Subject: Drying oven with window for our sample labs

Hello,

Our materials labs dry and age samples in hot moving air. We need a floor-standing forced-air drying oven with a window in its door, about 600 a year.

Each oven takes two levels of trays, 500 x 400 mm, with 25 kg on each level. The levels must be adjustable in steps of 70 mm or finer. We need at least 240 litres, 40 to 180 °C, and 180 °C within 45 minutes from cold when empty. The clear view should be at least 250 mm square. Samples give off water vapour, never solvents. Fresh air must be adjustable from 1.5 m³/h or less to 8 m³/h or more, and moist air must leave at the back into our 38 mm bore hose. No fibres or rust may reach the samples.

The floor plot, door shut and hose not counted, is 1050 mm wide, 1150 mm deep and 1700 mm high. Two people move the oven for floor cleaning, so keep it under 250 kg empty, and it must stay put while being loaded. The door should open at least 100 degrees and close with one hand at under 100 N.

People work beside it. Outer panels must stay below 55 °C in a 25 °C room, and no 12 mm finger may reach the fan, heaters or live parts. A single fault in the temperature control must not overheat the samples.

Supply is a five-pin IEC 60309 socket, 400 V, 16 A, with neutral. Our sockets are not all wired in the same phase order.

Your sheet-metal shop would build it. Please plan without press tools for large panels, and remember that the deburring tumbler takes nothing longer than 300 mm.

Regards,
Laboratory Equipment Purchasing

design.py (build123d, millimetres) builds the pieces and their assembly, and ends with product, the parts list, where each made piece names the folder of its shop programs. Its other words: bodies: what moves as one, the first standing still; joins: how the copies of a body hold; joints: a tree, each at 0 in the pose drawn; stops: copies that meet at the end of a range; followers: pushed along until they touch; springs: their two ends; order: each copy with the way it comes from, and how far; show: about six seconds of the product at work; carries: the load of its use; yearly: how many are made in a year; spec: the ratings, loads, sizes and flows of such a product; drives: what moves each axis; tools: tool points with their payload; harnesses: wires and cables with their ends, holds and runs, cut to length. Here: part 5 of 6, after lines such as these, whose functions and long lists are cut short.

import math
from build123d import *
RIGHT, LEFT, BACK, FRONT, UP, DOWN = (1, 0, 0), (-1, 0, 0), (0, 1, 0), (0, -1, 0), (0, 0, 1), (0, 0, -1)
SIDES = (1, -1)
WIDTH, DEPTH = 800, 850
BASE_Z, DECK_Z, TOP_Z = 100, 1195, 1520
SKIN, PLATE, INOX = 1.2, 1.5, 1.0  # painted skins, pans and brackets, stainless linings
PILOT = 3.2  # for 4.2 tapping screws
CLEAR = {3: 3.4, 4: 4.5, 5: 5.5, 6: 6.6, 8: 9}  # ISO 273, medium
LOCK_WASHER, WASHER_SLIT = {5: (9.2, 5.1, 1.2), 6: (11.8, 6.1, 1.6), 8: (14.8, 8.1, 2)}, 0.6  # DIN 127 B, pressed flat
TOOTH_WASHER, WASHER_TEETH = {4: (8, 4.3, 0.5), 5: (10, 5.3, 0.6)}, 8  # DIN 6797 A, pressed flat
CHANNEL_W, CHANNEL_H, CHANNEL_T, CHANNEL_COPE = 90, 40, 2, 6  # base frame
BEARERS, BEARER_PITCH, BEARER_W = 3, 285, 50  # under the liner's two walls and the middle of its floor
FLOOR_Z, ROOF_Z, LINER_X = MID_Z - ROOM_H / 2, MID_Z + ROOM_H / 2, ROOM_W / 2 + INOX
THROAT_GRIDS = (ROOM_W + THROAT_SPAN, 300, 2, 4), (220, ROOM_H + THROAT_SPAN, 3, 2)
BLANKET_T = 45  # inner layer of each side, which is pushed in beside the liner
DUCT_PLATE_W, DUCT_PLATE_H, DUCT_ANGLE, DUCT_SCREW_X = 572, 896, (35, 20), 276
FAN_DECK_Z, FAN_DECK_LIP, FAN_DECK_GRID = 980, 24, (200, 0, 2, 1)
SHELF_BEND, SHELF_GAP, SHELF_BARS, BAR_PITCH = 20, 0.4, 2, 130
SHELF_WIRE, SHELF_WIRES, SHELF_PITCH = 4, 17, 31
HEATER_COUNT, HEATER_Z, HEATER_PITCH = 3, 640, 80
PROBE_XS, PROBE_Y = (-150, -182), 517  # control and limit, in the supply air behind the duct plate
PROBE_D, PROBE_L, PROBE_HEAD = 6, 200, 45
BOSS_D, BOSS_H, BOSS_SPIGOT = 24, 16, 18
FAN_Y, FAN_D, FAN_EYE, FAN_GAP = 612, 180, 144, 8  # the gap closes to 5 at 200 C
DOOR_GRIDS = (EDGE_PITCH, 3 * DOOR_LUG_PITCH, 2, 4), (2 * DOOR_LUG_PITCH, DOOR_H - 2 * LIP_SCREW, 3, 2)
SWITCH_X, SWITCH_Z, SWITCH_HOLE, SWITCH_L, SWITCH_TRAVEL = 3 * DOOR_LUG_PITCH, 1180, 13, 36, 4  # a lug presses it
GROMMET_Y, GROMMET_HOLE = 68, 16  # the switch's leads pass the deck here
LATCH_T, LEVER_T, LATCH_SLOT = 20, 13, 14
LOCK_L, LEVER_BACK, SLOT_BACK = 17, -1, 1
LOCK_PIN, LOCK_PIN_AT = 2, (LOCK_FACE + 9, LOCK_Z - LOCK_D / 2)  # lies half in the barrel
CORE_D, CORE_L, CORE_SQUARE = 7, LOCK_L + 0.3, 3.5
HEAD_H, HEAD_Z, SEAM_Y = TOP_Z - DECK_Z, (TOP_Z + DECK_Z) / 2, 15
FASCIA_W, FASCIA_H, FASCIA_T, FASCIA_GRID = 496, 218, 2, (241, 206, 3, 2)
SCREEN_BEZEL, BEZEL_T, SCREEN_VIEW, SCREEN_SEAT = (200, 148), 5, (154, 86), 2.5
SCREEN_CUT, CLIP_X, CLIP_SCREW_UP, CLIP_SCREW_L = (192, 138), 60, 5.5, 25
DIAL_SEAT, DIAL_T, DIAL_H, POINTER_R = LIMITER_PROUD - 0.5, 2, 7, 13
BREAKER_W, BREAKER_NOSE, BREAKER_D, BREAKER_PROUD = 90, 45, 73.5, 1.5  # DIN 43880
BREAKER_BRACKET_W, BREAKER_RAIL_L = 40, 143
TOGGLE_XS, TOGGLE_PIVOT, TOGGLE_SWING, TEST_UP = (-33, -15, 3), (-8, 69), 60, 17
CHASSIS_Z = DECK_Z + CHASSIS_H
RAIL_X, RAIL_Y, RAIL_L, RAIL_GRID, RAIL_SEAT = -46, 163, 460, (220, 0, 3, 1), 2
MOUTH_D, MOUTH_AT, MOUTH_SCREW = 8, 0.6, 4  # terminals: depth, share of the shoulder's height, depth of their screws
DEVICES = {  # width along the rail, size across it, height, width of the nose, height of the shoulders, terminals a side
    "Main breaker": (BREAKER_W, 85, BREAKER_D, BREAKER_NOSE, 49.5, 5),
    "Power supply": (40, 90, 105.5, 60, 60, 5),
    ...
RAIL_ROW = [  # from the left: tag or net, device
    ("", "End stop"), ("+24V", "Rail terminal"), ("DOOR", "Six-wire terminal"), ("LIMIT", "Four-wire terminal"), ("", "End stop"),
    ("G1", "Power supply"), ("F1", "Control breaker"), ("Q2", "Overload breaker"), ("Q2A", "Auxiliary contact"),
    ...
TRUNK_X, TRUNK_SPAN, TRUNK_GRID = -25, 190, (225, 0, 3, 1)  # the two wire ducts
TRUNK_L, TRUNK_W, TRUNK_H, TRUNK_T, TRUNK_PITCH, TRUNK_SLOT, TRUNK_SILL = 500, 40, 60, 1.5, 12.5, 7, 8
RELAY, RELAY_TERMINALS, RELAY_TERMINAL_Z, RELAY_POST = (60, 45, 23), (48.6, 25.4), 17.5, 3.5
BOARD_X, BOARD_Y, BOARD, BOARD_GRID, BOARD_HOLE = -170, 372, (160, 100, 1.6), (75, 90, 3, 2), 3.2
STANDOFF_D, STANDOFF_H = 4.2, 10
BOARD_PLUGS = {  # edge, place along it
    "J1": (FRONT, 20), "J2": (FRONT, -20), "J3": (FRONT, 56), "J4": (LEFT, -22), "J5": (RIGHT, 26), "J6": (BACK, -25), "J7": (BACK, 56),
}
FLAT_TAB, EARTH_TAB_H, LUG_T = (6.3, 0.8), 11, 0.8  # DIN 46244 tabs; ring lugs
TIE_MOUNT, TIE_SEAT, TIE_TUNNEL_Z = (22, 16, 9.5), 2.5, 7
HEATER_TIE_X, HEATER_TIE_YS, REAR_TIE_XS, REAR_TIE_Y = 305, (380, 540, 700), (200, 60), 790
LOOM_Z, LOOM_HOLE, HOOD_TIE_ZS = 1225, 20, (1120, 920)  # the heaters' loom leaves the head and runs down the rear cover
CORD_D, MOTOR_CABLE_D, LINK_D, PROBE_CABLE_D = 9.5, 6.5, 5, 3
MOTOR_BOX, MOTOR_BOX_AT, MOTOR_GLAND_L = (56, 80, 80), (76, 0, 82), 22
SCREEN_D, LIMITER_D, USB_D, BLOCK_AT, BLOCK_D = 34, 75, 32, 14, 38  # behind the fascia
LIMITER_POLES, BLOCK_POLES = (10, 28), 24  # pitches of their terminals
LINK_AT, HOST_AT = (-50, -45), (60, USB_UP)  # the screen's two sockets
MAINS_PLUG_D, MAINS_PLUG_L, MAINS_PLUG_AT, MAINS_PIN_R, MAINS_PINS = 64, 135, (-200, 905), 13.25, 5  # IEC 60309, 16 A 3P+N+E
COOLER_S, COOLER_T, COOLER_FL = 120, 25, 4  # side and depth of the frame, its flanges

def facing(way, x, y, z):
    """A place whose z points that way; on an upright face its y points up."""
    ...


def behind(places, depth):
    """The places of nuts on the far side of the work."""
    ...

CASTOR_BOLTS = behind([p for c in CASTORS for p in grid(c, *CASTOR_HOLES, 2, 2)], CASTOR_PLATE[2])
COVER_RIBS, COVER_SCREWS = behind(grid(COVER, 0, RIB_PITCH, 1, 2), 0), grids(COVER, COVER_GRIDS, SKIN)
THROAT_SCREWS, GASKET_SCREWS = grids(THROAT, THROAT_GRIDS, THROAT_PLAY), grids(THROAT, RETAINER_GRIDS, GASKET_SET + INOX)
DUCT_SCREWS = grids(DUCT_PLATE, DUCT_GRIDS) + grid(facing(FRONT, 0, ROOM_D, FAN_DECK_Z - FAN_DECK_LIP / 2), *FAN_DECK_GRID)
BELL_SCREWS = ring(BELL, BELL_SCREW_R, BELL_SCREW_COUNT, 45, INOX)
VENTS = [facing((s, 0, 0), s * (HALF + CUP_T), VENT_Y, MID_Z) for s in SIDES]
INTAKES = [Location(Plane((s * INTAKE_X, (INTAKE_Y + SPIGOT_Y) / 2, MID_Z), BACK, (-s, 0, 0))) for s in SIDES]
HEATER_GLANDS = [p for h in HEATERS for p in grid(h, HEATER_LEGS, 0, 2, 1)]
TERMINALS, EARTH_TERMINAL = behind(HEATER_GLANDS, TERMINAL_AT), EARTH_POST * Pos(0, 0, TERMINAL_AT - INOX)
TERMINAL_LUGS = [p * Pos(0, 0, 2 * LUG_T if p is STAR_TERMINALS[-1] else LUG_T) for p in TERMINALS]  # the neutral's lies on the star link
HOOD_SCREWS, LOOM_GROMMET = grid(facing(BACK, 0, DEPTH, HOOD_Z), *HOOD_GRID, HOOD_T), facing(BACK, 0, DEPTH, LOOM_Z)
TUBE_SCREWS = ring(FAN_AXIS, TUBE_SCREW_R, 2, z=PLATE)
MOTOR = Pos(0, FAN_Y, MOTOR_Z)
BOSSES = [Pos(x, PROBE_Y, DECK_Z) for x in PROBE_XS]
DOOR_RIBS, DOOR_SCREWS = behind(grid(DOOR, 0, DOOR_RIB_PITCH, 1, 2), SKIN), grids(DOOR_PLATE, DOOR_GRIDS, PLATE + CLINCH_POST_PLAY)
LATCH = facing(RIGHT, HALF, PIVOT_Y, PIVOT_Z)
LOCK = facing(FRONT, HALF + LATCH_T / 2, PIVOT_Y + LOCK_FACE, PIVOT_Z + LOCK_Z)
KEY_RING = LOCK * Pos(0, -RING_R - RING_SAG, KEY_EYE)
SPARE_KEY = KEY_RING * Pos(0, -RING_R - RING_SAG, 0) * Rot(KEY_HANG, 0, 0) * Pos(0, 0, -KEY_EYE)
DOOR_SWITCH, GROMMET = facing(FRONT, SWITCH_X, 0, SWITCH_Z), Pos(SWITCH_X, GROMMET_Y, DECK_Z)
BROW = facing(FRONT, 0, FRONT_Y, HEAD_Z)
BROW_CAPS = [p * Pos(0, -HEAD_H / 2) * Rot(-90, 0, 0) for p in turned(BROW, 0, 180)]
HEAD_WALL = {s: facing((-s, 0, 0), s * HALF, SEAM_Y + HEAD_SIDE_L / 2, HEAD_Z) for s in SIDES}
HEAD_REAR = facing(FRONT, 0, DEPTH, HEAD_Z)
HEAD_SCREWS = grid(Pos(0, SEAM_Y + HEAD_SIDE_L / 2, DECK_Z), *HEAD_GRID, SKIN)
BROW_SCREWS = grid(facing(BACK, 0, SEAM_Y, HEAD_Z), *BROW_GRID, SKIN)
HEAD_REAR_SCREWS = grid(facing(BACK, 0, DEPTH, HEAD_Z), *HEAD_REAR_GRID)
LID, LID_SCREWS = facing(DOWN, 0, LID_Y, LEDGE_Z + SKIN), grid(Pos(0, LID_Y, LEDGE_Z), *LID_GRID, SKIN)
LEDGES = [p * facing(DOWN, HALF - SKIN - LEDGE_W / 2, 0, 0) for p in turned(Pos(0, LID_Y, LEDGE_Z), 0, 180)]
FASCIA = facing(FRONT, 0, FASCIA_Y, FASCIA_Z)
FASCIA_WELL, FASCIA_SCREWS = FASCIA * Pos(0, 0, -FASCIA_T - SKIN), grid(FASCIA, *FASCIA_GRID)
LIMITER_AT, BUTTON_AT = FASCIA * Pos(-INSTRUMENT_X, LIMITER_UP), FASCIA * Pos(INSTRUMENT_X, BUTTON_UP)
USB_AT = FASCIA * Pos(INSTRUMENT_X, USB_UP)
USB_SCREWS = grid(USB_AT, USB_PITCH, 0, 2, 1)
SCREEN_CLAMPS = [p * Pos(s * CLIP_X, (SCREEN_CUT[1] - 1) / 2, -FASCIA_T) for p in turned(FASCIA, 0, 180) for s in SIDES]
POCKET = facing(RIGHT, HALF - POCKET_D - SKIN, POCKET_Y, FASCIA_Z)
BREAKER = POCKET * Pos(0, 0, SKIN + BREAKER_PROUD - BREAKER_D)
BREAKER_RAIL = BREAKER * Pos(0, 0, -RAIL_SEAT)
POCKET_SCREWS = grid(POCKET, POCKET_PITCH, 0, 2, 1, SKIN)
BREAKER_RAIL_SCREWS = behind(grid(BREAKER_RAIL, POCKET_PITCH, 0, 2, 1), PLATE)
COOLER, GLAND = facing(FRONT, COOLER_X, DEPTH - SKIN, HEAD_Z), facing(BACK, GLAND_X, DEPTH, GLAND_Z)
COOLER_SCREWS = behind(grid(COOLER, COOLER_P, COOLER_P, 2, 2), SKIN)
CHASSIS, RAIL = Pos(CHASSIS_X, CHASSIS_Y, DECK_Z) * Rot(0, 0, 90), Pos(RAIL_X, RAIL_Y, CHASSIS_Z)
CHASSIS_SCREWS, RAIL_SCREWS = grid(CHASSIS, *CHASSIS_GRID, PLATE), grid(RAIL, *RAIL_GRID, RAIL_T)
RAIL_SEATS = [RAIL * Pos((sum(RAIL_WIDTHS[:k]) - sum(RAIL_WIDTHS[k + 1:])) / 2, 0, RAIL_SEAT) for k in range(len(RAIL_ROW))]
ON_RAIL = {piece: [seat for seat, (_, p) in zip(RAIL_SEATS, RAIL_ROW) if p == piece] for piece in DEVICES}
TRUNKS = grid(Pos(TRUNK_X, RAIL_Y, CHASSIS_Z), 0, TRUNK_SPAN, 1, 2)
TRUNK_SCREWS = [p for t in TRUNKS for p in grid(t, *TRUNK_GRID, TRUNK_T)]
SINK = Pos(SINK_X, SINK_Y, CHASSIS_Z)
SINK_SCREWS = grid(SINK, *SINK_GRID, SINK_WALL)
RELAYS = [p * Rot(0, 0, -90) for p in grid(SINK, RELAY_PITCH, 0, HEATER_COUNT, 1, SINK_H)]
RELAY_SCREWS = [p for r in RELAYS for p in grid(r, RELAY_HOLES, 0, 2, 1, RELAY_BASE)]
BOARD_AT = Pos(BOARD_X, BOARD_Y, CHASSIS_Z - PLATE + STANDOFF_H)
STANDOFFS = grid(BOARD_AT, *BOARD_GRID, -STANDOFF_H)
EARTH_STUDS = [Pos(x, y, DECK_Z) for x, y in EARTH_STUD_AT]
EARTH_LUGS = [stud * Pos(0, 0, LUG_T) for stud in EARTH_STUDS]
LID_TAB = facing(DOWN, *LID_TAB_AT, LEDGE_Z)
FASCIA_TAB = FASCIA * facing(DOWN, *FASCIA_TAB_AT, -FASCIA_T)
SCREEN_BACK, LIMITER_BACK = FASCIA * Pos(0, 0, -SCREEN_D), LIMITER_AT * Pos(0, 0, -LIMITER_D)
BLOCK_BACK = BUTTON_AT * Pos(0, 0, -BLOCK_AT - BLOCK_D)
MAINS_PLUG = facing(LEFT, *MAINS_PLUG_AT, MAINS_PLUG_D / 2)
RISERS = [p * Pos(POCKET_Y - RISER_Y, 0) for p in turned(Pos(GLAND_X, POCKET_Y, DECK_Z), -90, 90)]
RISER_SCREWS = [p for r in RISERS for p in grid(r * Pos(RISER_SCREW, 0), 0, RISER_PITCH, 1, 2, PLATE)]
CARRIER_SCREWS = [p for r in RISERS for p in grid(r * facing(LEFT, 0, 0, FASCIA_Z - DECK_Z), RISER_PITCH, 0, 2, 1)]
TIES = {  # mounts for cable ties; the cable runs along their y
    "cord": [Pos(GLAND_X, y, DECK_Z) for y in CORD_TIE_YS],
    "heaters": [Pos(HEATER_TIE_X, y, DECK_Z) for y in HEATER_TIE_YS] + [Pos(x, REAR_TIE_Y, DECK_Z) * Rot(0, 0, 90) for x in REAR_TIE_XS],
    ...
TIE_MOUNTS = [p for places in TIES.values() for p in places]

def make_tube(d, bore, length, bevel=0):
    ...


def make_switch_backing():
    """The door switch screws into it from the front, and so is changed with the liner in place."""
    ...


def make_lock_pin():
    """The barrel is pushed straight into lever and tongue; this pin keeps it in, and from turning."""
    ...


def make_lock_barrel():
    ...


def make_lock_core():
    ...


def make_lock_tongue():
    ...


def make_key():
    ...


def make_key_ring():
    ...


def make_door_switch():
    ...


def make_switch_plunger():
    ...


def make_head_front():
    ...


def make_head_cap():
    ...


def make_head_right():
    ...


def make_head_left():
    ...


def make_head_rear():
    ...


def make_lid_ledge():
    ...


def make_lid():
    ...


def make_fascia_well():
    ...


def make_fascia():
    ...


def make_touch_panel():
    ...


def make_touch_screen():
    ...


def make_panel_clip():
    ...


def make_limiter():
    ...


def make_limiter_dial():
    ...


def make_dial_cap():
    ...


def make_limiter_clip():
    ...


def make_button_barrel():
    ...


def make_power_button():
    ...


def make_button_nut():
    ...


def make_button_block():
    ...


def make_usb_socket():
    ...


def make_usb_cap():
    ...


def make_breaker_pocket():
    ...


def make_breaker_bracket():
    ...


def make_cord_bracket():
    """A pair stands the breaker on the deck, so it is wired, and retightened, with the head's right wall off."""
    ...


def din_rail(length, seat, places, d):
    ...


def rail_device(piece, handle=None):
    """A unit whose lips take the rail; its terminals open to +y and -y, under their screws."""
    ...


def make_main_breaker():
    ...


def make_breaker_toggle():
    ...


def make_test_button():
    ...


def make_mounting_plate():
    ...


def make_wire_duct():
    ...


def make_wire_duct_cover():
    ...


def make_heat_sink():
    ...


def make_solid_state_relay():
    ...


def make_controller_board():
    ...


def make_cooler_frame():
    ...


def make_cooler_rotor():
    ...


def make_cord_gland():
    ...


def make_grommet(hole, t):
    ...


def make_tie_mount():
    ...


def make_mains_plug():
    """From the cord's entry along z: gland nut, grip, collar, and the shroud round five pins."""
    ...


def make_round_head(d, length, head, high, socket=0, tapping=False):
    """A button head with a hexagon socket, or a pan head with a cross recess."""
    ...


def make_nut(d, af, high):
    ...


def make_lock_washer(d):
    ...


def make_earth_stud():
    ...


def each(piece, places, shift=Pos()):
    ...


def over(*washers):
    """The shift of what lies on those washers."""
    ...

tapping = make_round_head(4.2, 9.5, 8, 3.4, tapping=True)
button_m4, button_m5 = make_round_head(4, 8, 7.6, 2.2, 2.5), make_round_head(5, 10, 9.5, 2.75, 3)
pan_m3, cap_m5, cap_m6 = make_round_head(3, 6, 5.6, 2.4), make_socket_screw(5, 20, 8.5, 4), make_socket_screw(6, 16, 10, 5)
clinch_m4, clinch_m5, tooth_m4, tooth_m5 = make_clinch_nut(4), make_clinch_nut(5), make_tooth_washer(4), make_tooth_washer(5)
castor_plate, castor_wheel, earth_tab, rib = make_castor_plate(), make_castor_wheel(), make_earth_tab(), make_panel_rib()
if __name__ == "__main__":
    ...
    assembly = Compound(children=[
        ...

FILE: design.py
        LOCK * Pos(0, 0, -LOCK_L) * make_lock_barrel(),  # Lock barrel-1
        LATCH * Pos(*LOCK_PIN_AT, LATCH_T / 2) * make_lock_pin(),  # Lock pin-1
        LOCK * make_lock_core(),  # Lock core-1
        LOCK * Pos(0, 0, -CORE_L) * make_lock_tongue(),  # Lock tongue-1
        *each(make_key(), [LOCK, SPARE_KEY]),  # Key
        KEY_RING * make_key_ring(),  # Key ring-1
        DOOR_SWITCH * make_door_switch(),  # Door switch-1
        DOOR_SWITCH * make_switch_plunger(),  # Switch plunger-1
        *each(make_switch_backing(), behind([DOOR_SWITCH], SKIN + PLATE)),  # Switch backing
        GROMMET * make_grommet(GROMMET_HOLE, PLATE),  # Grommet-1

        BROW * make_head_front(),  # Head front-1
        *each(make_head_cap(), BROW_CAPS),  # Head cap
        HEAD_WALL[1] * make_head_right(),  # Head right-1
        HEAD_WALL[-1] * make_head_left(),  # Head left-1
        HEAD_REAR * make_head_rear(),  # Head rear-1
        *each(tooth_m5, HEAD_SCREWS),  # Head washer
        *each(button_m5, HEAD_SCREWS, over(TOOTH_WASHER[5])),  # Head screw
        *each(clinch_m5, behind(HEAD_SCREWS, SKIN + PLATE) + behind(CHASSIS_SCREWS, 2 * PLATE)),  # Deck nut
        *each(tooth_m5, BROW_SCREWS),  # Front washer
        *each(button_m5, BROW_SCREWS, over(TOOTH_WASHER[5])),  # Front screw
        *each(clinch_m5, behind(BROW_SCREWS, 2 * SKIN)),  # Front nut
        *each(tooth_m4, HEAD_REAR_SCREWS),  # Rear washer
        *each(tapping, HEAD_REAR_SCREWS, over(TOOTH_WASHER[4])),  # Rear screw
        *each(make_lid_ledge(), LEDGES),  # Lid ledge
        LID * make_lid(),  # Lid-1
        *each(button_m4, LID_SCREWS),  # Lid screw
        *each(clinch_m4, behind(LID_SCREWS, SKIN + PLATE)),  # Lid nut
        FASCIA_WELL * make_fascia_well(),  # Fascia well-1
        FASCIA * make_fascia(),  # Fascia-1
        *each(button_m4, FASCIA_SCREWS),  # Fascia screw
        *each(clinch_m4, behind(FASCIA_SCREWS, FASCIA_T + SKIN)),  # Fascia nut
        FASCIA * make_touch_panel(),  # Touch panel-1
        FASCIA * Pos(0, 0, SCREEN_SEAT) * make_touch_screen(),  # Touch screen-1
        *each(make_panel_clip(), SCREEN_CLAMPS),  # Panel clip
        *each(make_round_head(4, CLIP_SCREW_L, 8, 3.1), SCREEN_CLAMPS, facing(DOWN, 0, CLIP_SCREW_UP, -CLIP_SCREW_L)),  # Clip screw
        LIMITER_AT * make_limiter(),  # Limiter-1
        LIMITER_AT * Pos(0, 0, DIAL_SEAT) * make_limiter_dial(),  # Limiter dial-1
        LIMITER_AT * Pos(0, 0, DIAL_SEAT + DIAL_H) * make_dial_cap(),  # Dial cap-1
        LIMITER_AT * Pos(0, 0, -FASCIA_T) * make_limiter_clip(),  # Limiter clip-1
        BUTTON_AT * make_button_barrel(),  # Button barrel-1
        BUTTON_AT * make_power_button(),  # Power button-1
        *each(make_button_nut(), behind([BUTTON_AT], FASCIA_T)),  # Button nut
        BUTTON_AT * Pos(0, 0, -BLOCK_AT) * make_button_block(),  # Button block-1
        USB_AT * make_usb_socket(),  # USB socket-1
        USB_AT * make_usb_cap(),  # USB cap-1
        *each(pan_m3, USB_SCREWS),  # USB screw
        POCKET * make_breaker_pocket(),  # Breaker pocket-1
        BREAKER_RAIL * make_breaker_bracket(),  # Breaker bracket-1
        BREAKER_RAIL * din_rail(BREAKER_RAIL_L, BREAKER_RAIL, BREAKER_RAIL_SCREWS, PILOT),  # Short rail-1
        *each(tooth_m4, POCKET_SCREWS),  # Pocket washer
        *each(tapping, POCKET_SCREWS, over(TOOTH_WASHER[4])),  # Pocket screw
        *each(tapping, BREAKER_RAIL_SCREWS),  # Bracket screw
        BREAKER * make_main_breaker(),  # Main breaker-1
        BREAKER * Pos(0, *TOGGLE_PIVOT) * Rot(TOGGLE_SWING / 2, 0, 0) * make_breaker_toggle(),  # Breaker toggle-1
        BREAKER * Pos(0, TEST_UP, BREAKER_D) * make_test_button(),  # Test button-1
        COOLER * make_cooler_frame(),  # Cooling fan-1
        COOLER * make_cooler_rotor(),  # Cooling rotor-1
        *each(make_round_head(4, 12, 7.6, 2.2, 2.5), COOLER_SCREWS),  # Cooler screw
        *each(make_nut(4, 7, 5), behind(COOLER_SCREWS, SKIN + COOLER_FL)),  # Cooler nut
        GLAND * make_cord_gland(),  # Cord gland-1
        *each(make_nut(20, 26, 6), behind([GLAND], SKIN)),  # Gland nut

        CHASSIS * make_mounting_plate(),  # Mounting plate-1
        *each(tooth_m5, CHASSIS_SCREWS),  # Plate washer
        *each(button_m5, CHASSIS_SCREWS, over(TOOTH_WASHER[5])),  # Plate screw
        RAIL * din_rail(RAIL_L, RAIL, RAIL_SCREWS, CLEAR[4]),  # Long rail-1
        *each(tapping, RAIL_SCREWS),  # Rail screw
        *each(rail_device("End stop"), ON_RAIL["End stop"]),  # End stop
        *each(rail_device("Power supply"), ON_RAIL["Power supply"]),  # Power supply
        *each(rail_device("Control breaker", (10, 6, 8)), ON_RAIL["Control breaker"]),  # Control breaker
        *each(rail_device("Overload breaker", (30, 12, 5)), ON_RAIL["Overload breaker"]),  # Overload breaker
        *each(rail_device("Auxiliary contact"), ON_RAIL["Auxiliary contact"]),  # Auxiliary contact
        *each(rail_device("Blower contactor", (12, 8, 1)), ON_RAIL["Blower contactor"]),  # Blower contactor
        *each(rail_device("Safety contactor", (16, 10, 1)), ON_RAIL["Safety contactor"]),  # Safety contactor
        *each(rail_device("Fuse holder", (48, 8, 4)), ON_RAIL["Fuse holder"]),  # Fuse holder
        *each(rail_device("Phase relay"), ON_RAIL["Phase relay"]),  # Phase relay
        *each(rail_device("Rail terminal"), ON_RAIL["Rail terminal"]),  # Rail terminal
        *each(rail_device("Four-wire terminal"), ON_RAIL["Four-wire terminal"]),  # Four-wire terminal
        *each(rail_device("Six-wire terminal"), ON_RAIL["Six-wire terminal"]),  # Six-wire terminal
        *each(rail_device("Earth terminal"), ON_RAIL["Earth terminal"]),  # Earth terminal
        *each(make_wire_duct(), TRUNKS),  # Wire duct
        *each(make_wire_duct_cover(), TRUNKS, Pos(0, 0, TRUNK_H)),  # Wire duct cover
        *each(tapping, TRUNK_SCREWS),  # Trunking screw
        SINK * make_heat_sink(),  # Heat sink-1
        *each(tapping, SINK_SCREWS),  # Sink screw
        *each(make_solid_state_relay(), RELAYS),  # Solid state relay
        *each(button_m4, RELAY_SCREWS),  # Relay screw
        BOARD_AT * make_controller_board(),  # Controller board-1
        *each(make_tube(STANDOFF_D, 3, STANDOFF_H), STANDOFFS),  # Standoff
        *each(pan_m3, STANDOFFS, Pos(0, 0, STANDOFF_H + BOARD[2])),  # Board screw
        *each(make_earth_stud(), EARTH_STUDS, Pos(0, 0, -PLATE)),  # Earth stud
        *each(make_lock_washer(5), EARTH_LUGS),  # Earth washer
        *each(make_nut(5, 8, 4.7), EARTH_LUGS, over(LOCK_WASHER[5])),  # Earth nut
        LID_TAB * earth_tab,  # Lid earth tab-1
        FASCIA_TAB * earth_tab,  # Fascia earth tab-1
        LOOM_GROMMET * make_grommet(LOOM_HOLE, SKIN),  # Loom grommet-1
        *each(make_cord_bracket(), RISERS),  # Cord bracket
        *each(tapping, RISER_SCREWS),  # Riser screw
        *each(tapping, CARRIER_SCREWS),  # Carrier screw
        *each(make_tie_mount(), TIE_MOUNTS),  # Tie mount
        *each(tapping, TIE_MOUNTS, Pos(0, 0, TIE_SEAT)),  # Mount screw

        MAINS_PLUG * make_mains_plug(),  # Mains plug-1
    ])


# ---- The product
def names(piece, copies=1, first=1):
    """The names of so many copies, or of one for each place."""
    return [f"{piece}-{first + k}" for k in range(copies if isinstance(copies, int) else len(copies))]


def made(material, finish, *pieces, **more):
    return {p: {"folder": p.lower().replace(" ", "_"), "material": material, "finish": finish, **more} for p in pieces}


def standard(size, *pieces, **more):
    return {p: {"bought": size, **more} for p in pieces}


def unit(what, *parts):
    """A bought unit; each part is (piece, material, finish, grams, its threads ...)."""
    return {p: {"bought": what, "material": m, "finish": f, "grams": g, **({"threads": list(t)} if t else {})} for p, m, f, g, *t in parts}


def thread(male, d, pitch, z0, z1, x=0, y=0):
    return {"male": male, "d": d, "pitch": pitch, "from": [x, y, z0], "to": [x, y, z1]}


def joined(how, copies, to):
    """Joins the copies to one copy, or shares them out evenly among several."""
    to = [to] if isinstance(to, str) else to
    return [[c, to[k * len(to) // len(copies)], how] for k, c in enumerate(copies)]


def put(copies, way=None, travel=40):
    step = {"put": [copies] if isinstance(copies, str) else copies}
    return {**step, "from": way, "travel": travel} if way else step


def steered(copies, *moves):
    """A step whose way out is those moves, one after another."""
    return {**put(copies), "path": [list(move) for move in moves]}


def singly(copies, way, travel=40):
    return [put(c, way, travel) for c in copies]


def z_of(place):
    return tuple(round(v, 4) + 0.0 for v in place.z_axis.direction)


def fasten(piece, places, travel=30, first=1):
    """Steps that bring fasteners in along their own axes."""
    ways = [z_of(p) for p in places]
    return [put([n for n, w in zip(names(piece, places, first), ways) if w == way], way, travel) for way in dict.fromkeys(ways)]


def at_wall(piece, places, side):
    """The names and places of those copies that lie at the head's right or left wall."""
    return [(n, p) for n, p in zip(names(piece, places), places) if p.position.X * side > 0]


def under_ledge(kind, places, side):
    """Steps for washers and screws that come down inside the head and out to that wall."""
    return [steered(n, Vector(z_of(p)) * 35, (-side * 42, 0, 0), (0, 0, HEAD_H))
            for part in ("washer", "screw") for n, p in at_wall(f"{kind} {part}", places, side)]


def rear_screws(side):
    return [put([n for n, _ in at_wall(f"Rear {part}", HEAD_REAR_SCREWS, side)], BACK, 30) for part in ("washer", "screw")]


def group(name, *steps):
    return {"group": name, "steps": list(steps)}


def joint(name, kind, on, place, axis, span=None, **more):
    return {"name": name, "type": kind, "on": on, "moves": name, "at": list(place.position), "axis": axis,
            **({"range": span} if span else {}), **more}


GREY, PURPLE, STAINLESS, BRIGHT = "#c4cccd paint", "#42113a paint", "stainless steel 304", "stainless steel"
POLISHED, BRONZE = "polished stainless steel", ("phosphor bronze", "bronze")
A2, TEMPERED = {"material": STAINLESS, "finish": BRIGHT}, {"material": "spring steel", "finish": "zinc steel"}
FOUR, LINER_SIDES = range(1, 5), ["Liner right-1", "Liner left-1"]
BARS_OF, RODS_OF, PEGS_OF = ({k: names(piece, n, (k - 1) * n + 1) for k in (1, 2)}
                             for piece, n in (("Shelf bar", SHELF_BARS), ("Shelf rod", SHELF_WIRES), ("Shelf peg", 2)))
MICA_STRIPS = names("Long thermal break", 2) + names("Short thermal break", 2)
DOOR_STANDOFFS, ON_SKIN = names("Door standoff", DOOR_SCREWS), math.prod(DOOR_GRIDS[0][2:])
STANDOFFS_IN = {"Door skin-1": DOOR_STANDOFFS[:ON_SKIN], **{f"Door cap-{k + 1}": DOOR_STANDOFFS[ON_SKIN + k::2] for k in (0, 1)}}
THROAT_STANDOFFS, ON_JAMB = names("Throat standoff", THROAT_SCREWS), THROAT_GRIDS[0][3]
STANDOFFS_IN |= {"Left panel-1": THROAT_STANDOFFS[:ON_JAMB], "Right panel-1": THROAT_STANDOFFS[ON_JAMB:2 * ON_JAMB],
                 "Sill-1": THROAT_STANDOFFS[2 * ON_JAMB::2], "Lintel-1": THROAT_STANDOFFS[2 * ON_JAMB + 1::2]}
ANGLE_NUTS = {k: [n for n, p in zip(names("Duct nut", DUCT_SCREWS), DUCT_SCREWS) if round(p.position.X) == s * DUCT_SCREW_X]
              for k, s in enumerate(SIDES, 1)}
LIP_NUTS = names("Duct nut", DUCT_SCREWS)[-FAN_DECK_GRID[2]:]
RAIL_DEVICES = [f"{piece}-{[p for _, p in RAIL_ROW[:k + 1]].count(piece)}" for k, (_, piece) in enumerate(RAIL_ROW)]


# ---- Harnesses
def xyz(point):
    return [round(v, 1) + 0.0 for v in point]


def end(copy, by, place, **more):
    """A wire's end on a piece; the wire leaves along the place's z."""
    return {"on": copy, "by": by, "at": xyz(place.position), "out": z_of(place), **more}


def ahead(at, length, x=0, y=0, z=0):
    """A point before an end, and so far aside."""
    return xyz(Vector(at["at"]) + Vector(at["out"]) * length + Vector(x, y, z))


def pole(copy, seat, side, k=0):
    """Terminal k of a rail device, on its +y or -y side."""
    wide, high, _, _, shoulder, poles = DEVICES[copy.rpartition("-")[0]]
    return end(copy, "ferrule",
               seat * facing(side, (k - (poles - 1) / 2) * wide / poles, side[1] * (high / 2 - MOUTH_D), MOUTH_AT * shoulder))


def on_rail(side, tag, k=0):
    """Pole k of the device with that tag, or terminal k of that net."""
    at = [i for i, (t, _) in enumerate(RAIL_ROW) if t == tag]
    i, k = (at[k], 0) if len(at) > 1 else (at[0], k)
    return pole(RAIL_DEVICES[i], RAIL_SEATS[i], side, k)


def on_relay(k, side, hand):
    """The load terminals look to the front, the control terminals to the back."""
    at = RELAYS[k].position + Vector(hand * RELAY_TERMINALS[1] / 2, side[1] * RELAY_TERMINALS[0] / 2, RELAY_TERMINAL_Z)
    return end(f"Solid state relay-{k + 1}", "fork", facing(side, *at), row=UP)


def on_limiter(column, level, **more):
    return end("Limiter-1", "ferrule",
               LIMITER_BACK * facing(DOWN, (column - 1.5) * LIMITER_POLES[0], level * LIMITER_POLES[1] / 2, MOUTH_D / 2), **more)


def on_button(row):
    return end("Button block-1", "ferrule", BLOCK_BACK * facing(DOWN, 0, row * BLOCK_POLES / 2, MOUTH_D / 2))


def on_stud(k, way):
    return end(f"Earth stud-{k + 1}", "ring M5", facing(way, *EARTH_STUDS[k].position), row=UP)


def on_tab(copy, place):
    return end(copy, "spade 6.3", place * Pos(0, 0, EARTH_TAB_H - 4))


def on_heater(k, hand):
    leg = 2 * k + (hand > 0)
    return end(f"Terminal stud-{leg + 1}", "ring M4", facing(UP, *(TERMINAL_LUGS[leg] * Pos(0, 0, -LUG_T)).position), row=BACK)


def on_board(ref):
    return {"board": "Controller board-1", "ref": ref, "out": BOARD_PLUGS[ref][0]}


def board_edge(ref):
    """Where a terminal block's wires cross the board's edge."""
    way, along = BOARD_PLUGS[ref]
    return {"at": xyz((BOARD_AT * Pos(way[0] * BOARD[0] / 2 or along, way[1] * BOARD[1] / 2 or along, BOARD[2] + 4)).position), "out": way}


def lane(side, x, n):
    """A point of lane n in the front or the rear duct, which has three columns of twelve."""
    return xyz((x, RAIL_Y + side[1] * TRUNK_SPAN / 2 + 7 * ((n + n // 12) % 3 - 1), CHASSIS_Z + 13 + 3.5 * (5 * n % 12)))


def duct_slot(at):
    return TRUNK_X + TRUNK_PITCH * round((at["at"][0] - TRUNK_X) / TRUNK_PITCH)


def into_duct(at, side, n, slot=None):
    """The way from a terminal to lane n: through the nearest slot, or in at the duct's right end."""
    (x, y, z), slot = at["at"], duct_slot(at) if slot is None else slot
    inside, middle, wall = lane(side, slot, n), RAIL_Y + side[1] * TRUNK_SPAN / 2, -at["out"][1] * (TRUNK_W / 2 + 3)
    if x > DUCT_END:
        return [[*ahead(at, 22)[:2], inside[2] if at["out"][2] else z + 2], lane(side, DUCT_END + 35, n)]
    if y < 0:  # down from the fascia
        return [[x, middle + 2 * wall, z], [slot, middle + 2 * wall, inside[2]], inside]
    return [ahead(at, 24 if at.get("by") == "fork" else 16),
            xyz((slot, middle + wall, min(CHASSIS_Z + TRUNK_H - 9, (z + 2 * inside[2]) / 3))), inside]


def through_duct(a, b, side, n):
    """Along lane n, or straight across where the two ends face each other."""
    if abs(duct_slot(a) - duct_slot(b)) <= TRUNK_PITCH:
        return into_duct(a, side, n)[:-1] + into_duct(b, side, n, duct_slot(a))[-2::-1]
    return into_duct(a, side, n) + into_duct(b, side, n)[::-1]


def dressed(*stations, **more):
    """A run that is bent by hand along its points; ends and holds are names."""
    return {"via": [s for at in stations for s in ((at, 0) if isinstance(at, str) else (at,))][:-1], "dressed": True, **more}


def tied(cable, d):
    """The holds of a cable on its mounts."""
    return {f"{cable}{k}": {"tie": f"Tie mount-{TIE_MOUNTS.index(p) + 1}", "at": xyz((p * Pos(0, 0, TIE_MOUNT[2] + d / 2)).position),
                            "along": xyz(p.y_axis.direction)}
            for k, p in enumerate(TIES[cable], 1)}


def cable(kind, d, start, finish, *cores):
    """Each core is (net, colour, amps), in the order of the pins."""
    return [{"kind": kind, "d": d, "from": start, "to": finish,
             "cores": [[net, str(k), str(k), *rest] for k, (net, *rest) in enumerate(cores, 1)]}]


def harness(name, ends, runs, **more):
    return {"name": name, "after": "Mains plug-1", "ends": ends, "runs": runs, **more}


def panel_wires(name, side, first, *wires):
    """Single wires through a duct, from that lane on; each is (net, from, to, size, amps)."""
    ends, runs, listed = {}, [], []
    for n, (net, a, b, *rest) in enumerate(wires, first):
        ends.update({f"a{n}": a, f"b{n}": b})
        along = abs(min(duct_slot(a), DUCT_END) - duct_slot(b))
        runs.append(dressed(f"a{n}", *through_duct(a, b, side, n), f"b{n}", **(IN_DUCT[side] if along >= TRUNK_SPAN else {})))
        listed.append([net, f"a{n}.1", f"b{n}.1", *rest])
    return harness(name, ends, runs, wires=listed)


def branches(root, ends, side, n):
    """Runs from a point of lane n to each of those ends."""
    return [dressed(root, *into_duct(at, side, n)[::-1], name) for name, at in ends.items()]


def supply_cord():
    ties = {**tied("cord", CORD_D), **tied("riser", CORD_D)}
    x, y, z = ties["riser2"]["at"]
    poles, earth = {net: pole("Main breaker-1", BREAKER, BACK, k) for k, (net, _) in enumerate(LINES)}, on_stud(0, FRONT)
    plug, stripped = end("Mains plug-1", "lead", MAINS_PLUG * Rot(180, 0, 0)), {"by": "strip", "at": [x, y, z + 50], "along": UP}
    cores = [*[(net, colour, LINE_AMPS) for net, colour in LINES], ("PE", EARTH, 0)]
    hanging = [MAINS_PLUG_AT[0] + 150, MAINS_PLUG_AT[1], 20], [50, DEPTH + 55, 200], [220, DEPTH + 65, 1050], [x - 30, DEPTH + 75, DECK_Z]
    return harness("Supply cord", {"plug": plug, "strip": stripped, **poles, "PE": earth},
                   [["plug", 1545, *hanging, "gland"],
                    ["gland", 130, "cord1", 120, "cord2", 120, "cord3", 120, "cord4"],
                    ["cord4", 130, [x, y + 22, DECK_Z + 32], "riser1", 77, "riser2", 50, "strip"],
                    *[dressed("strip", [x, y, at["at"][2] + 68 - 5 * k], ahead(at, 68 - 5 * k), net)
                      for k, (net, at) in enumerate(poles.items())],
                    dressed("strip", [x, y, z + 78], [*ahead(earth, 25)[:2], z + 78], ahead(earth, 25, z=2), "PE")],
                   holds={"gland": {"by": "Cord gland-1", "at": xyz((GLAND * Pos(0, 0, 9)).position), "along": BACK}, **ties},
                   cables=cable("5x1.5 rubber cable", CORD_D, "plug", "strip", *cores),
                   wires=[[net, f"strip.{k}", f"{net}.1", f"1.5 mm2 {colour}", amps] for k, (net, colour, amps) in enumerate(cores, 1)])


def breaker_leads():
    outputs = {f"pole{k}": pole("Main breaker-1", BREAKER, FRONT, k) for k in range(len(LINES))}
    terminals = {net: on_rail(BACK, net) for net, _ in LINES}
    return harness("Breaker leads", {**outputs, **terminals},
                   [*[dressed(name, into_duct(at, BACK, 1)[0], "near") for name, at in outputs.items()],
                    dressed("near", "far", cover="ties", **IN_DUCT[BACK]), *branches("far", terminals, BACK, 1)],
                   holds={"near": {"at": lane(BACK, DUCT_END + 35, 1), "along": LEFT},
                          "far": {"at": lane(BACK, DUCT_END - 115, 1), "along": LEFT}},
                   wires=[[net, f"pole{k}.1", f"{net}.1", f"1.5 mm2 {colour}", LINE_AMPS] for k, (net, colour) in enumerate(LINES)])


def blower_interlock():
    contact, coil = on_rail(BACK, "K1", 3), on_rail(BACK, "K2", 0)
    return harness("Blower interlock", {"contact": contact, "coil": coil},
                   [dressed("contact", ahead(contact, 20), ahead(contact, 38, z=16), ahead(coil, 25, z=3), "coil")],
                   wires=[["RUN", "contact.1", "coil.1", SIGNAL, COIL_AMPS]])


def heater_loom():
    ties = {**tied("heaters", 6.5), **tied("hood", 6.5)}
    upper = {**{f"relay{k}": on_relay(k, FRONT, 1) for k in range(3)}, "neutral": on_rail(BACK, "N", 1), "earth": on_rail(BACK, "PE", 2)}
    lower = {**{f"feed{k}": on_heater(k, 1) for k in range(3)}, "star": on_heater(2, -1),
             "post": end("Earth post-1", "ring M4", facing(UP, *EARTH_TERMINAL.position), row=BACK)}
    top, (turn, _, low), (_, y, z) = lane(BACK, DUCT_END - 15, 0), ties["heaters1"]["at"], ties["hood2"]["at"]
    outside = DEPTH + 30
    return harness("Heater loom", {**upper, **lower},
                   [*branches("top", upper, BACK, 0),
                    dressed("top", [turn, *top[1:]], [turn, 340, low], "heaters1", "heaters2", "heaters3", [turn, REAR_TIE_Y, low],
                            "heaters4", "heaters5", cover="white braid"),
                    dressed("heaters5", [0, REAR_TIE_Y, LOOM_Z], [0, outside, LOOM_Z], [0, y, HOOD_TIE_ZS[0] + 30], "hood1", "hood2",
                            "fork", cover="white braid"),
                    *[dressed("fork", [x, y, at["at"][2] + 70], ahead(at, 30), name)
                      for x, (name, at) in zip((0, 3, 6, -3, -6), lower.items())]],
                   holds={"top": {"at": top, "along": RIGHT}, **ties, "fork": {"at": [0, y, z - 25], "along": DOWN}},
                   wires=[*[[f"H{k + 1}", f"relay{k}.1", f"feed{k}.1", f"1.5 mm2 PTFE {colour}", HEATER_AMPS]
                            for k, (_, colour) in enumerate(PHASES)],
                          ["N", "neutral.1", "star.1", "1.5 mm2 PTFE blue", HEATER_AMPS],
                          ["PE", "earth.1", "post.1", f"1.5 mm2 PTFE {EARTH}"]])


def motor_cable():
    ties, strip = tied("motor", MOTOR_CABLE_D), lane(BACK, DUCT_END - 50, 5)
    gland = end("Motor case-1", "lead", MOTOR * Pos(*MOTOR_BOX_AT) * facing(RIGHT, MOTOR_BOX[0] / 2 + MOTOR_GLAND_L, 0, 0))
    terminals, (x, _, low) = {**{net: on_rail(BACK, net) for net in "UVW"}, "PE": on_rail(BACK, "PE", 0)}, ties["motor1"]["at"]
    cores = [*[(net, colour, MOTOR_AMPS) for net, (_, colour) in zip("UVW", PHASES)], ("PE", EARTH, 0)]
    return harness("Motor cable", {"strip": {"by": "strip", "at": strip, "along": LEFT}, "gland": gland, **terminals},
                   [["gland", 255, [x - 50, FAN_Y + 5, low + 70], "motor3", 110, "motor2", 110, "motor1", 142,
                     [x - 15, strip[1] + 15, strip[2]], lane(BACK, DUCT_END, 5), "strip"], *branches("strip", terminals, BACK, 5)],
                   holds=ties, cables=cable("4x0.75 cable", MOTOR_CABLE_D, "gland", "strip", *cores),
                   wires=[[net, f"strip.{k}", f"{net}.1", f"0.75 mm2 {colour}", amps] for k, (net, colour, amps) in enumerate(cores, 1)])


def door_leads():
    terminals, way = {net: on_rail(FRONT, net) for net in ("+24V", "DOOR")}, lane(FRONT, SWITCH_X, 24)
    return harness("Door switch leads", {"switch": end("Door switch-1", "lead", DOOR_SWITCH * facing(DOWN, 0, 0, -SWITCH_L)), **terminals},
                   [dressed("switch", [SWITCH_X, GROMMET_Y, SWITCH_Z], [SWITCH_X, GROMMET_Y, way[2]], lane(FRONT, DUCT_END, 24), "fork",
                            cover="sleeve", **IN_DUCT[FRONT]), *branches("fork", terminals, FRONT, 24)],
                   holds={"fork": {"at": lane(FRONT, terminals["DOOR"]["at"][0] + 25, 24), "along": LEFT}},
                   wires=[[net, f"switch.{k}", f"{net}.1", SIGNAL, COIL_AMPS] for k, net in enumerate(terminals, 1)])


def board_leads():
    supply = {**on_rail(BACK, "G1", 3.5), "row": RIGHT, "pitch": 8}
    chain = {net: on_rail(BACK, net) for net in ("+24V", "DOOR", "LIMIT")}
    coils = {"BLOWER": on_rail(BACK, "K1", 4), "SAFETY": on_rail(BACK, "K2", 4)}
    leads = [harness("Board supply", {"J1": on_board("J1"), "G1": supply},
                     [dressed("J1", *through_duct(board_edge("J1"), supply, BACK, 18), "G1")],
                     wires=[["VIN", "J1.1", "G1.1", "0.75 mm2 600 V blue", BOARD_AMPS],
                            ["GND", "J1.2", "G1.2", "0.75 mm2 600 V white", BOARD_AMPS]])]
    for name, ref, ends, n, way in (("Interlock leads", "J2", chain, 25, LEFT), ("Coil leads", "J3", coils, 22, RIGHT)):
        block = board_edge(ref)
        leads.append(harness(name, {ref: on_board(ref), **ends},
                             [dressed(ref, *into_duct(block, BACK, n), "fork"), *branches("fork", ends, BACK, n)],
                             holds={"fork": {"at": lane(BACK, duct_slot(block) + 22 * way[0], n), "along": way}},
                             wires=[[net, f"{ref}.{k}", f"{net}.1", SIGNAL, COIL_AMPS] for k, net in enumerate(ends, 1)]))
    return leads


def relay_leads():
    inputs = {f"{net}{k}": on_relay(k, BACK, hand) for net, hand in (("+24V", -1), ("HEAT", 1)) for k in range(3)}
    fork, runs, wires = ahead(inputs["+24V0"], 42, x=-35), [], []
    for pin, (net, rise) in enumerate((("+24V", 3), ("HEAT", 7)), 1):
        runs += [dressed("fork", ahead(inputs[f"{net}0"], 42), f"{net}0"),
                 *[dressed(f"{net}{k}", *[ahead(inputs[f"{net}{j}"], 30, z=rise) for j in (k, k + 1)], f"{net}{k + 1}") for k in (0, 1)]]
        wires += [[net, a, f"{net}{k}.1", SIGNAL, 0.04] for k, a in enumerate((f"J5.{pin}", f"{net}0.1", f"{net}1.1"))]
    return harness("Relay leads", {"J5": on_board("J5"), **inputs},
                   [dressed("J5", ahead(board_edge("J5"), 25), [fork[0] - 20, *fork[1:]], "fork", cover="twisted"), *runs],
                   holds={"fork": {"at": fork, "along": RIGHT}}, wires=wires)


def probe_cables():
    control, limit = (end(f"Thermocouple-{k}", "lead", boss * Pos(0, 0, BOSS_H + PROBE_HEAD)) for k, boss in enumerate(BOSSES, 1))
    ties, sensor, block = tied("probe", PROBE_CABLE_D), on_limiter(0.5, 1, row=RIGHT, pitch=LIMITER_POLES[0]), board_edge("J6")
    x, _, low = ties["probe1"]["at"]
    pair = cable("2x0.22 screened type K thermocouple cable", PROBE_CABLE_D, "probe", "input", ("TC_P", "green", 0), ("TC_N", "white", 0))
    return [harness("Control probe cable", {"probe": control, "input": on_board("J6")},
                    [dressed("probe", ahead(control, 35), [*ahead(block, 110)[:2], ahead(control, 35)[2]], ahead(block, 110), "input")],
                    cables=pair),
            harness("Limit probe cable", {"probe": limit, "input": sensor},
                    [dressed("probe", ahead(limit, 30), ahead(limit, 30, x=-50), [x + 40, PROBE_Y, low], [x, PROBE_Y, low], *ties,
                             [x, 40, low], ahead(sensor, 40, x=-60), ahead(sensor, 40), "input")], holds=ties, cables=pair)]


def screen_cables():
    ties = tied("link", LINK_D)
    socket = end("Touch panel-1", "pluggable 5.08 5", SCREEN_BACK * facing(DOWN, *LINK_AT, 0), row=RIGHT)
    host = end("Touch panel-1", "USB-A", SCREEN_BACK * facing(DOWN, *HOST_AT, 0), row=RIGHT)
    lead = end("USB socket-1", "lead", USB_AT * facing(DOWN, 0, 0, -USB_D))
    (x, _, high), (_, y, low), block = ties["link1"]["at"], ties["link3"]["at"], board_edge("J4")
    return [harness("Screen cable", {"J4": on_board("J4"), "screen": socket},
                    [dressed("J4", [x, *block["at"][1:]], "link1", "link2", [x, y, high], [x + 55, y, low], "link3", "link4",
                             [LINK_AT[0], y, low], ahead(socket, y - socket["at"][1]), "screen")], holds=ties,
                    cables=cable("5x0.25 screened twisted-pair cable", LINK_D, "J4", "screen", ("+24V", "red", 0.25),
                                 ("GND", "black", 0.25), ("RS485_A", "white", 0), ("RS485_B", "green", 0), ("GND", "grey", 0))),
            harness("USB lead", {"socket": lead, "host": host}, [dressed("socket", ahead(lead, 70), ahead(host, 68), "host")],
                    cables=[{"kind": "USB cable", "d": 4, "from": "socket", "to": "host", "amps": 0.5}])]


def cooler_leads():
    ties, fan = tied("cooler", 3), end("Cooling fan-1", "lead", COOLER * Pos(0, -COOLER_S / 2, COOLER_FL / 2) * Rot(90, 0, 0))
    x, y, low = ties["cooler1"]["at"]
    return harness("Cooling fan leads", {"fan": fan, "J7": on_board("J7")},
                   [dressed("fan", ahead(fan, 20), [x, y + 30, low], *ties, ahead({**ties["cooler3"], "out": FRONT}, 22),
                            ahead(board_edge("J7"), 35), "J7", cover="twisted")], holds=ties,
                   wires=[["+24V", "fan.1", "J7.1", "AWG24 red", 0.17], ["GND", "fan.2", "J7.2", "AWG24 black", 0.17]])


def lid_earth():
    stud, tab = on_stud(2, FRONT), on_tab("Lid earth tab-1", LID_TAB)
    return harness("Lid earth", {"stud": stud, "lid": tab},
                   [["stud", 480, ahead(stud, 60, z=30), ahead(stud, 150, x=-30, z=150), ahead(tab, 70, y=-40), "lid"]],
                   wires=[["PE", "stud.1", "lid.1", f"1.5 mm2 flex {EARTH}"]])


LINES = (("L1", "brown"), ("L2", "black"), ("L3", "grey"), ("N", "blue"))
EARTH = "green-yellow"
SIGNAL = "0.5 mm2 600 V blue"
PHASES = LINES[:3]
DUCT_END = TRUNK_X + TRUNK_L / 2
IN_DUCT = {FRONT: {"in": "Wire duct-1"}, BACK: {"in": "Wire duct-2"}}
HEATER_AMPS, MOTOR_AMPS, CONTROL_AMPS, BOARD_AMPS, COIL_AMPS, SENSE_AMPS = 6.5, 0.6, 0.4, 0.95, 0.35, 0.01
LINE_AMPS = HEATER_AMPS + MOTOR_AMPS + CONTROL_AMPS

# Supplies and loads
#   400 V 3N~ 7.5 A: Mains plug, cord, Main breaker (C10, 30 mA), terminals L1, L2, L3, N; the cord's earth has a stud of its own
#   3 x 230 V 6.5 A: Fuse holder F2 (gR 10 A), Safety contactor K2, one Solid state relay a phase,
#     heater loom under the Terminal hood, Heaters, Star link, back to N
#   400 V 0.6 A: Overload breaker Q2, Blower contactor K1, terminals U, V, W, motor cable; L2 goes to W and L3 to V,
#     so the motor turns anticlockwise seen from its shaft's end (IEC 60034-8), and the impeller clockwise from above
#   400 V 0.01 A: Phase relay K3, closed only while L1, L2, L3 are all there and in that order;
#     on a socket of the other order the oven gives an alarm and doesn't start, until the plug's phase inverter is turned
#   230 V 0.4 A: Control breaker F1 (C2), Power button, terminals LS, then Limiter and Power supply G1
#   24 V 0.95 A: G1, the Controller board's 2 A fuse, then Touch panel, Cooling fan, relays' inputs and the interlock chain
#   Interlock chain, all contacts: Door switch, then K1's coil;
#     from there K3, Q2's Auxiliary contact, the Limiter (Thermocouple-2), K1's auxiliary contact, and K2's coil
#   The board reads Thermocouple-1, DOOR and LIMIT, switches both coils and the relays to 0 V, and talks RS-485 to the Touch panel
#   The 24 V wires that share the ducts with mains wires are insulated for 600 V
#   Earth: Deck studs to the earth terminals and the Lid; from the terminals to G1, Fascia, motor and liner;
#     toothed washers bond the head's walls, the Breaker bracket, the Rear cover and the Terminal hood to the welded shell
#   The heater loom's braid is glass, and its ring lugs are bare nickel
HARNESSES = [
    supply_cord(), breaker_leads(),
    panel_wires("Rear links", BACK, 6,
                *[(f"M{k + 1}", on_rail(BACK, "Q2", k), on_rail(BACK, "K1", k), f"0.75 mm2 {colour}", MOTOR_AMPS)
                  for k, (_, colour) in enumerate(PHASES)],
                *[(f"T{k + 1}", on_rail(BACK, "K2", k + 1), on_relay(k, FRONT, -1), f"1.5 mm2 {colour}", HEATER_AMPS)
                  for k, (_, colour) in enumerate(PHASES)],
                *[(net, on_rail(BACK, net, 1), on_rail(BACK, "F2", k), f"1.5 mm2 {colour}", HEATER_AMPS)
                  for k, (net, colour) in enumerate(PHASES)],
                ("L1", on_rail(BACK, "L1", 2), on_rail(BACK, "F1"), "1.5 mm2 brown", CONTROL_AMPS),
                ("PE", on_stud(1, BACK), on_rail(BACK, "PE", 1), f"1.5 mm2 {EARTH}")),
    panel_wires("Phase interlock", BACK, 19,
                ("DOOR", on_rail(BACK, "DOOR", 2), on_rail(BACK, "K3", 2), SIGNAL, COIL_AMPS),
                ("PHASE_OK", on_rail(BACK, "K3"), on_rail(BACK, "Q2A"), SIGNAL, COIL_AMPS)),
    panel_wires("Phase relay wires", FRONT, 27,
                *[(net, on_rail(FRONT, net), on_rail(FRONT, "K3", k), f"1.5 mm2 {colour}", SENSE_AMPS)
                  for k, (net, colour) in enumerate(PHASES)]),
    panel_wires("Front power wires", FRONT, 0,
                *[(net, on_rail(FRONT, net, 1), on_rail(FRONT, "Q2", k), f"1.5 mm2 {colour}", MOTOR_AMPS)
                  for k, (net, colour) in enumerate(PHASES)],
                *[(net, on_rail(FRONT, "K1", k), on_rail(FRONT, net), f"0.75 mm2 {PHASES[k][1]}", MOTOR_AMPS)
                  for k, net in enumerate("UWV")],
                *[(f"S{k + 1}", on_rail(FRONT, "F2", k), on_rail(FRONT, "K2", k + 1), f"1.5 mm2 {colour}", HEATER_AMPS)
                  for k, (_, colour) in enumerate(PHASES)]),
    panel_wires("Control supply wires", FRONT, 9,
                ("LC", on_rail(FRONT, "F1"), on_button(1), "0.75 mm2 red", CONTROL_AMPS),
                *[("LS", on_rail(FRONT, "LS", k), to, "0.75 mm2 red", CONTROL_AMPS)
                  for k, to in enumerate((on_limiter(3, -1), on_rail(FRONT, "G1", 3), on_button(-1)))],
                *[("N", on_rail(FRONT, "N", k), to, "0.75 mm2 blue", CONTROL_AMPS)
                  for k, to in enumerate((on_limiter(2, -1), on_rail(FRONT, "G1", 2)))],
                *[("PE", on_rail(FRONT, "PE", k), to, f"1.5 mm2 {EARTH}")
                  for k, to in enumerate((on_tab("Fascia earth tab-1", FASCIA_TAB), on_rail(FRONT, "G1", 1)))]),
    panel_wires("Interlock wires", FRONT, 18,
                ("DOOR", on_rail(FRONT, "DOOR", 2), on_rail(FRONT, "K1", 4), SIGNAL, COIL_AMPS),
                ("MOTOR_OK", on_rail(FRONT, "Q2A"), on_limiter(0, -1), SIGNAL, COIL_AMPS),
                ("LIMIT", on_limiter(1, -1), on_rail(FRONT, "LIMIT"), SIGNAL, COIL_AMPS),
                ("LIMIT", on_rail(FRONT, "LIMIT", 1), on_rail(FRONT, "K1", 3), SIGNAL, COIL_AMPS)),
    blower_interlock(), heater_loom(), motor_cable(), door_leads(), *board_leads(), relay_leads(),
    *probe_cables(), *screen_cables(), cooler_leads(), lid_earth(),
]


# ---- Order of assembly
def shell_steps():
    deck_inserts = names("Deck nut", HEAD_SCREWS + CHASSIS_SCREWS) + names("Stool nut", 4) + names("Earth stud", EARTH_STUDS)
    return [
        put("Base pan-1"), put(names("Cross channel", 2), UP), put(names("Long channel", BEARERS), UP, 60),
        put(names("Castor pad", 4), UP, 60),
        group("right wall", put("Right panel-1"), put(STANDOFFS_IN["Right panel-1"], BACK, 20),
              put(["Keeper backing-1", *names("Panel rib", 2)], LEFT, 60)),
        put("@right wall", RIGHT, 80),
        group("left wall", put("Left panel-1"), put(STANDOFFS_IN["Left panel-1"], BACK, 20),
              put(names("Wall backing", 2) + names("Panel rib", 2, 3), RIGHT, 60), put("Hinge stile-1", RIGHT, 60)),
        steered("@left wall", (0, 0, CHANNEL_H), (-80, 0, 0)),
        group("deck", put("Deck-1"), put(names("Deck stiffener", 2), DOWN), put(names("Probe boss", 2), UP),
              put("Switch backing-1", BACK), put(deck_inserts, DOWN)),
        put("@deck", UP, 60),
        *[group(rail.lower(), put(f"{rail}-1"), put(STANDOFFS_IN[f"{rail}-1"], BACK, 20)) for rail in ("Sill", "Lintel")],
        *singly(["@sill", "@lintel"], FRONT), put(names("Rear rail", 2), BACK),
        *[put([f"Castor {part}-{k}" for part in ("plate", "fork", "wheel", "pedal")], DOWN) for k in (1, 2)],
        *[put([f"Rear castor {part}-{k}" for part in ("plate", "fork", "wheel")], DOWN) for k in (1, 2)],
        put(names("Castor bolt", CASTOR_BOLTS), DOWN, 20),
        *[steered(slab, (0, 0, 100), (-s * 200, 0, 0), (0, 900, 0)) for slab, s in zip(("Floor wool-1", "Hinge floor wool-1"), SIDES)],
        steered(names("Bearer", BEARERS), (0, 0, 120), (0, 900, 0)),
        *[{**steered(slab, (-s * 40, 0, 0), (0, 900, 0)),
           "turn": {"at": [s * (LINER_X + BLANKET_T), 0, FLOOR_Z - INOX], "axis": FRONT, "angle": s * 25}}
          for slab, s in zip(("Side wool-1", "Hinge side wool-1"), SIDES)],
        steered("Deck wool-1", (0, 0, -100), (0, 900, 0)),
    ]


def heater_steps():
    steps = []
    for k in range(1, HEATER_COUNT + 1):
        beads, studs, seals = (names(piece, 2, 2 * k - 1) for piece in ("Terminal bead", "Terminal stud", "Element seal"))
        steps += [group(f"heater {k}", put([f"Heater-{k}", *beads, *studs]), put(seals, BACK, 140)), put(f"@heater {k}", FRONT, 900)]
    return steps


def liner_steps():
    """A stacker's padded forks carry the bare liner in by its roof, clear of all wool, and set it down; it is then packed from behind."""
    return [
        put(MICA_STRIPS, FRONT),
        *[group(f"duct angle {k}", put(f"Duct angle-{k}"), put(nuts, BACK)) for k, nuts in ANGLE_NUTS.items()],
        group("inlet deck", put("Inlet deck-1"), put(LIP_NUTS, BACK), put(names("Bell nut", BELL_SCREWS), UP)),
        group("throat", put("Throat-1"), put(names("Retainer standoff", GASKET_SCREWS), BACK)),
        *[group(f"intake {k}", put(f"Intake lid-{k}"), put(f"Intake spigot-{k}", z_of(duct)), put(f"Intake duct-{k}", z_of(vent)),
                put(f"Intake wool-{k}", z_of(duct), 60)) for k, (duct, vent) in enumerate(zip(INTAKES, VENTS), 1)],
        group("liner", put("Liner back-1"), put(["Exhaust pipe-1", "Earth post-1"], BACK),
              put(names("Element comb", 2), FRONT), put("@inlet deck", FRONT), put("Scroll-1", UP, 130),
              put("Liner right-1", RIGHT), put("Liner left-1", LEFT),
              *singly(["@duct angle 1", "@duct angle 2"], FRONT, 560), put(names("Upright", 4), FRONT, 500),
              put("Liner floor-1", DOWN), put("Liner roof-1", UP), put("@throat", FRONT),
              put("@intake 1", RIGHT, 90), put("@intake 2", LEFT, 90), *fasten("Intake grommet", VENTS)),
        steered("@liner", (0, -5, 0), (0, 0, 20), (0, -920, 0)),
        *fasten("Throat washer", THROAT_SCREWS), *fasten("Throat screw", THROAT_SCREWS),
        *singly([f"{hand} {slab} wool-1" for slab in ("roof", "liner") for hand in ("Right", "Left")], BACK, 900),
        put(["Door switch-1", "Switch plunger-1"], FRONT, 50), put("Grommet-1", UP),  # the switch is screwed in
        steered(["Sleeve grommet-1", *names("Probe grommet", 2)], (0, 0, -20), (0, -700, 0)),
        *heater_steps(),
        put(names("Element nut", HEATER_GLANDS), BACK, 140), put("Rear wool-1", BACK, 150),
        group("rear cover", put("Rear cover-1"), put(names("Panel rib", 2, 5), FRONT)),
        put("@rear cover", BACK, 70), *fasten("Cover washer", COVER_SCREWS), *fasten("Cover screw", COVER_SCREWS), put("Star link-1", BACK),
        group("shaft sleeve", put("Shaft sleeve-1"), put("Tube flange-1", UP)), put("@shaft sleeve", UP, 480),
        *fasten("Flange screw", TUBE_SCREWS),
    ]
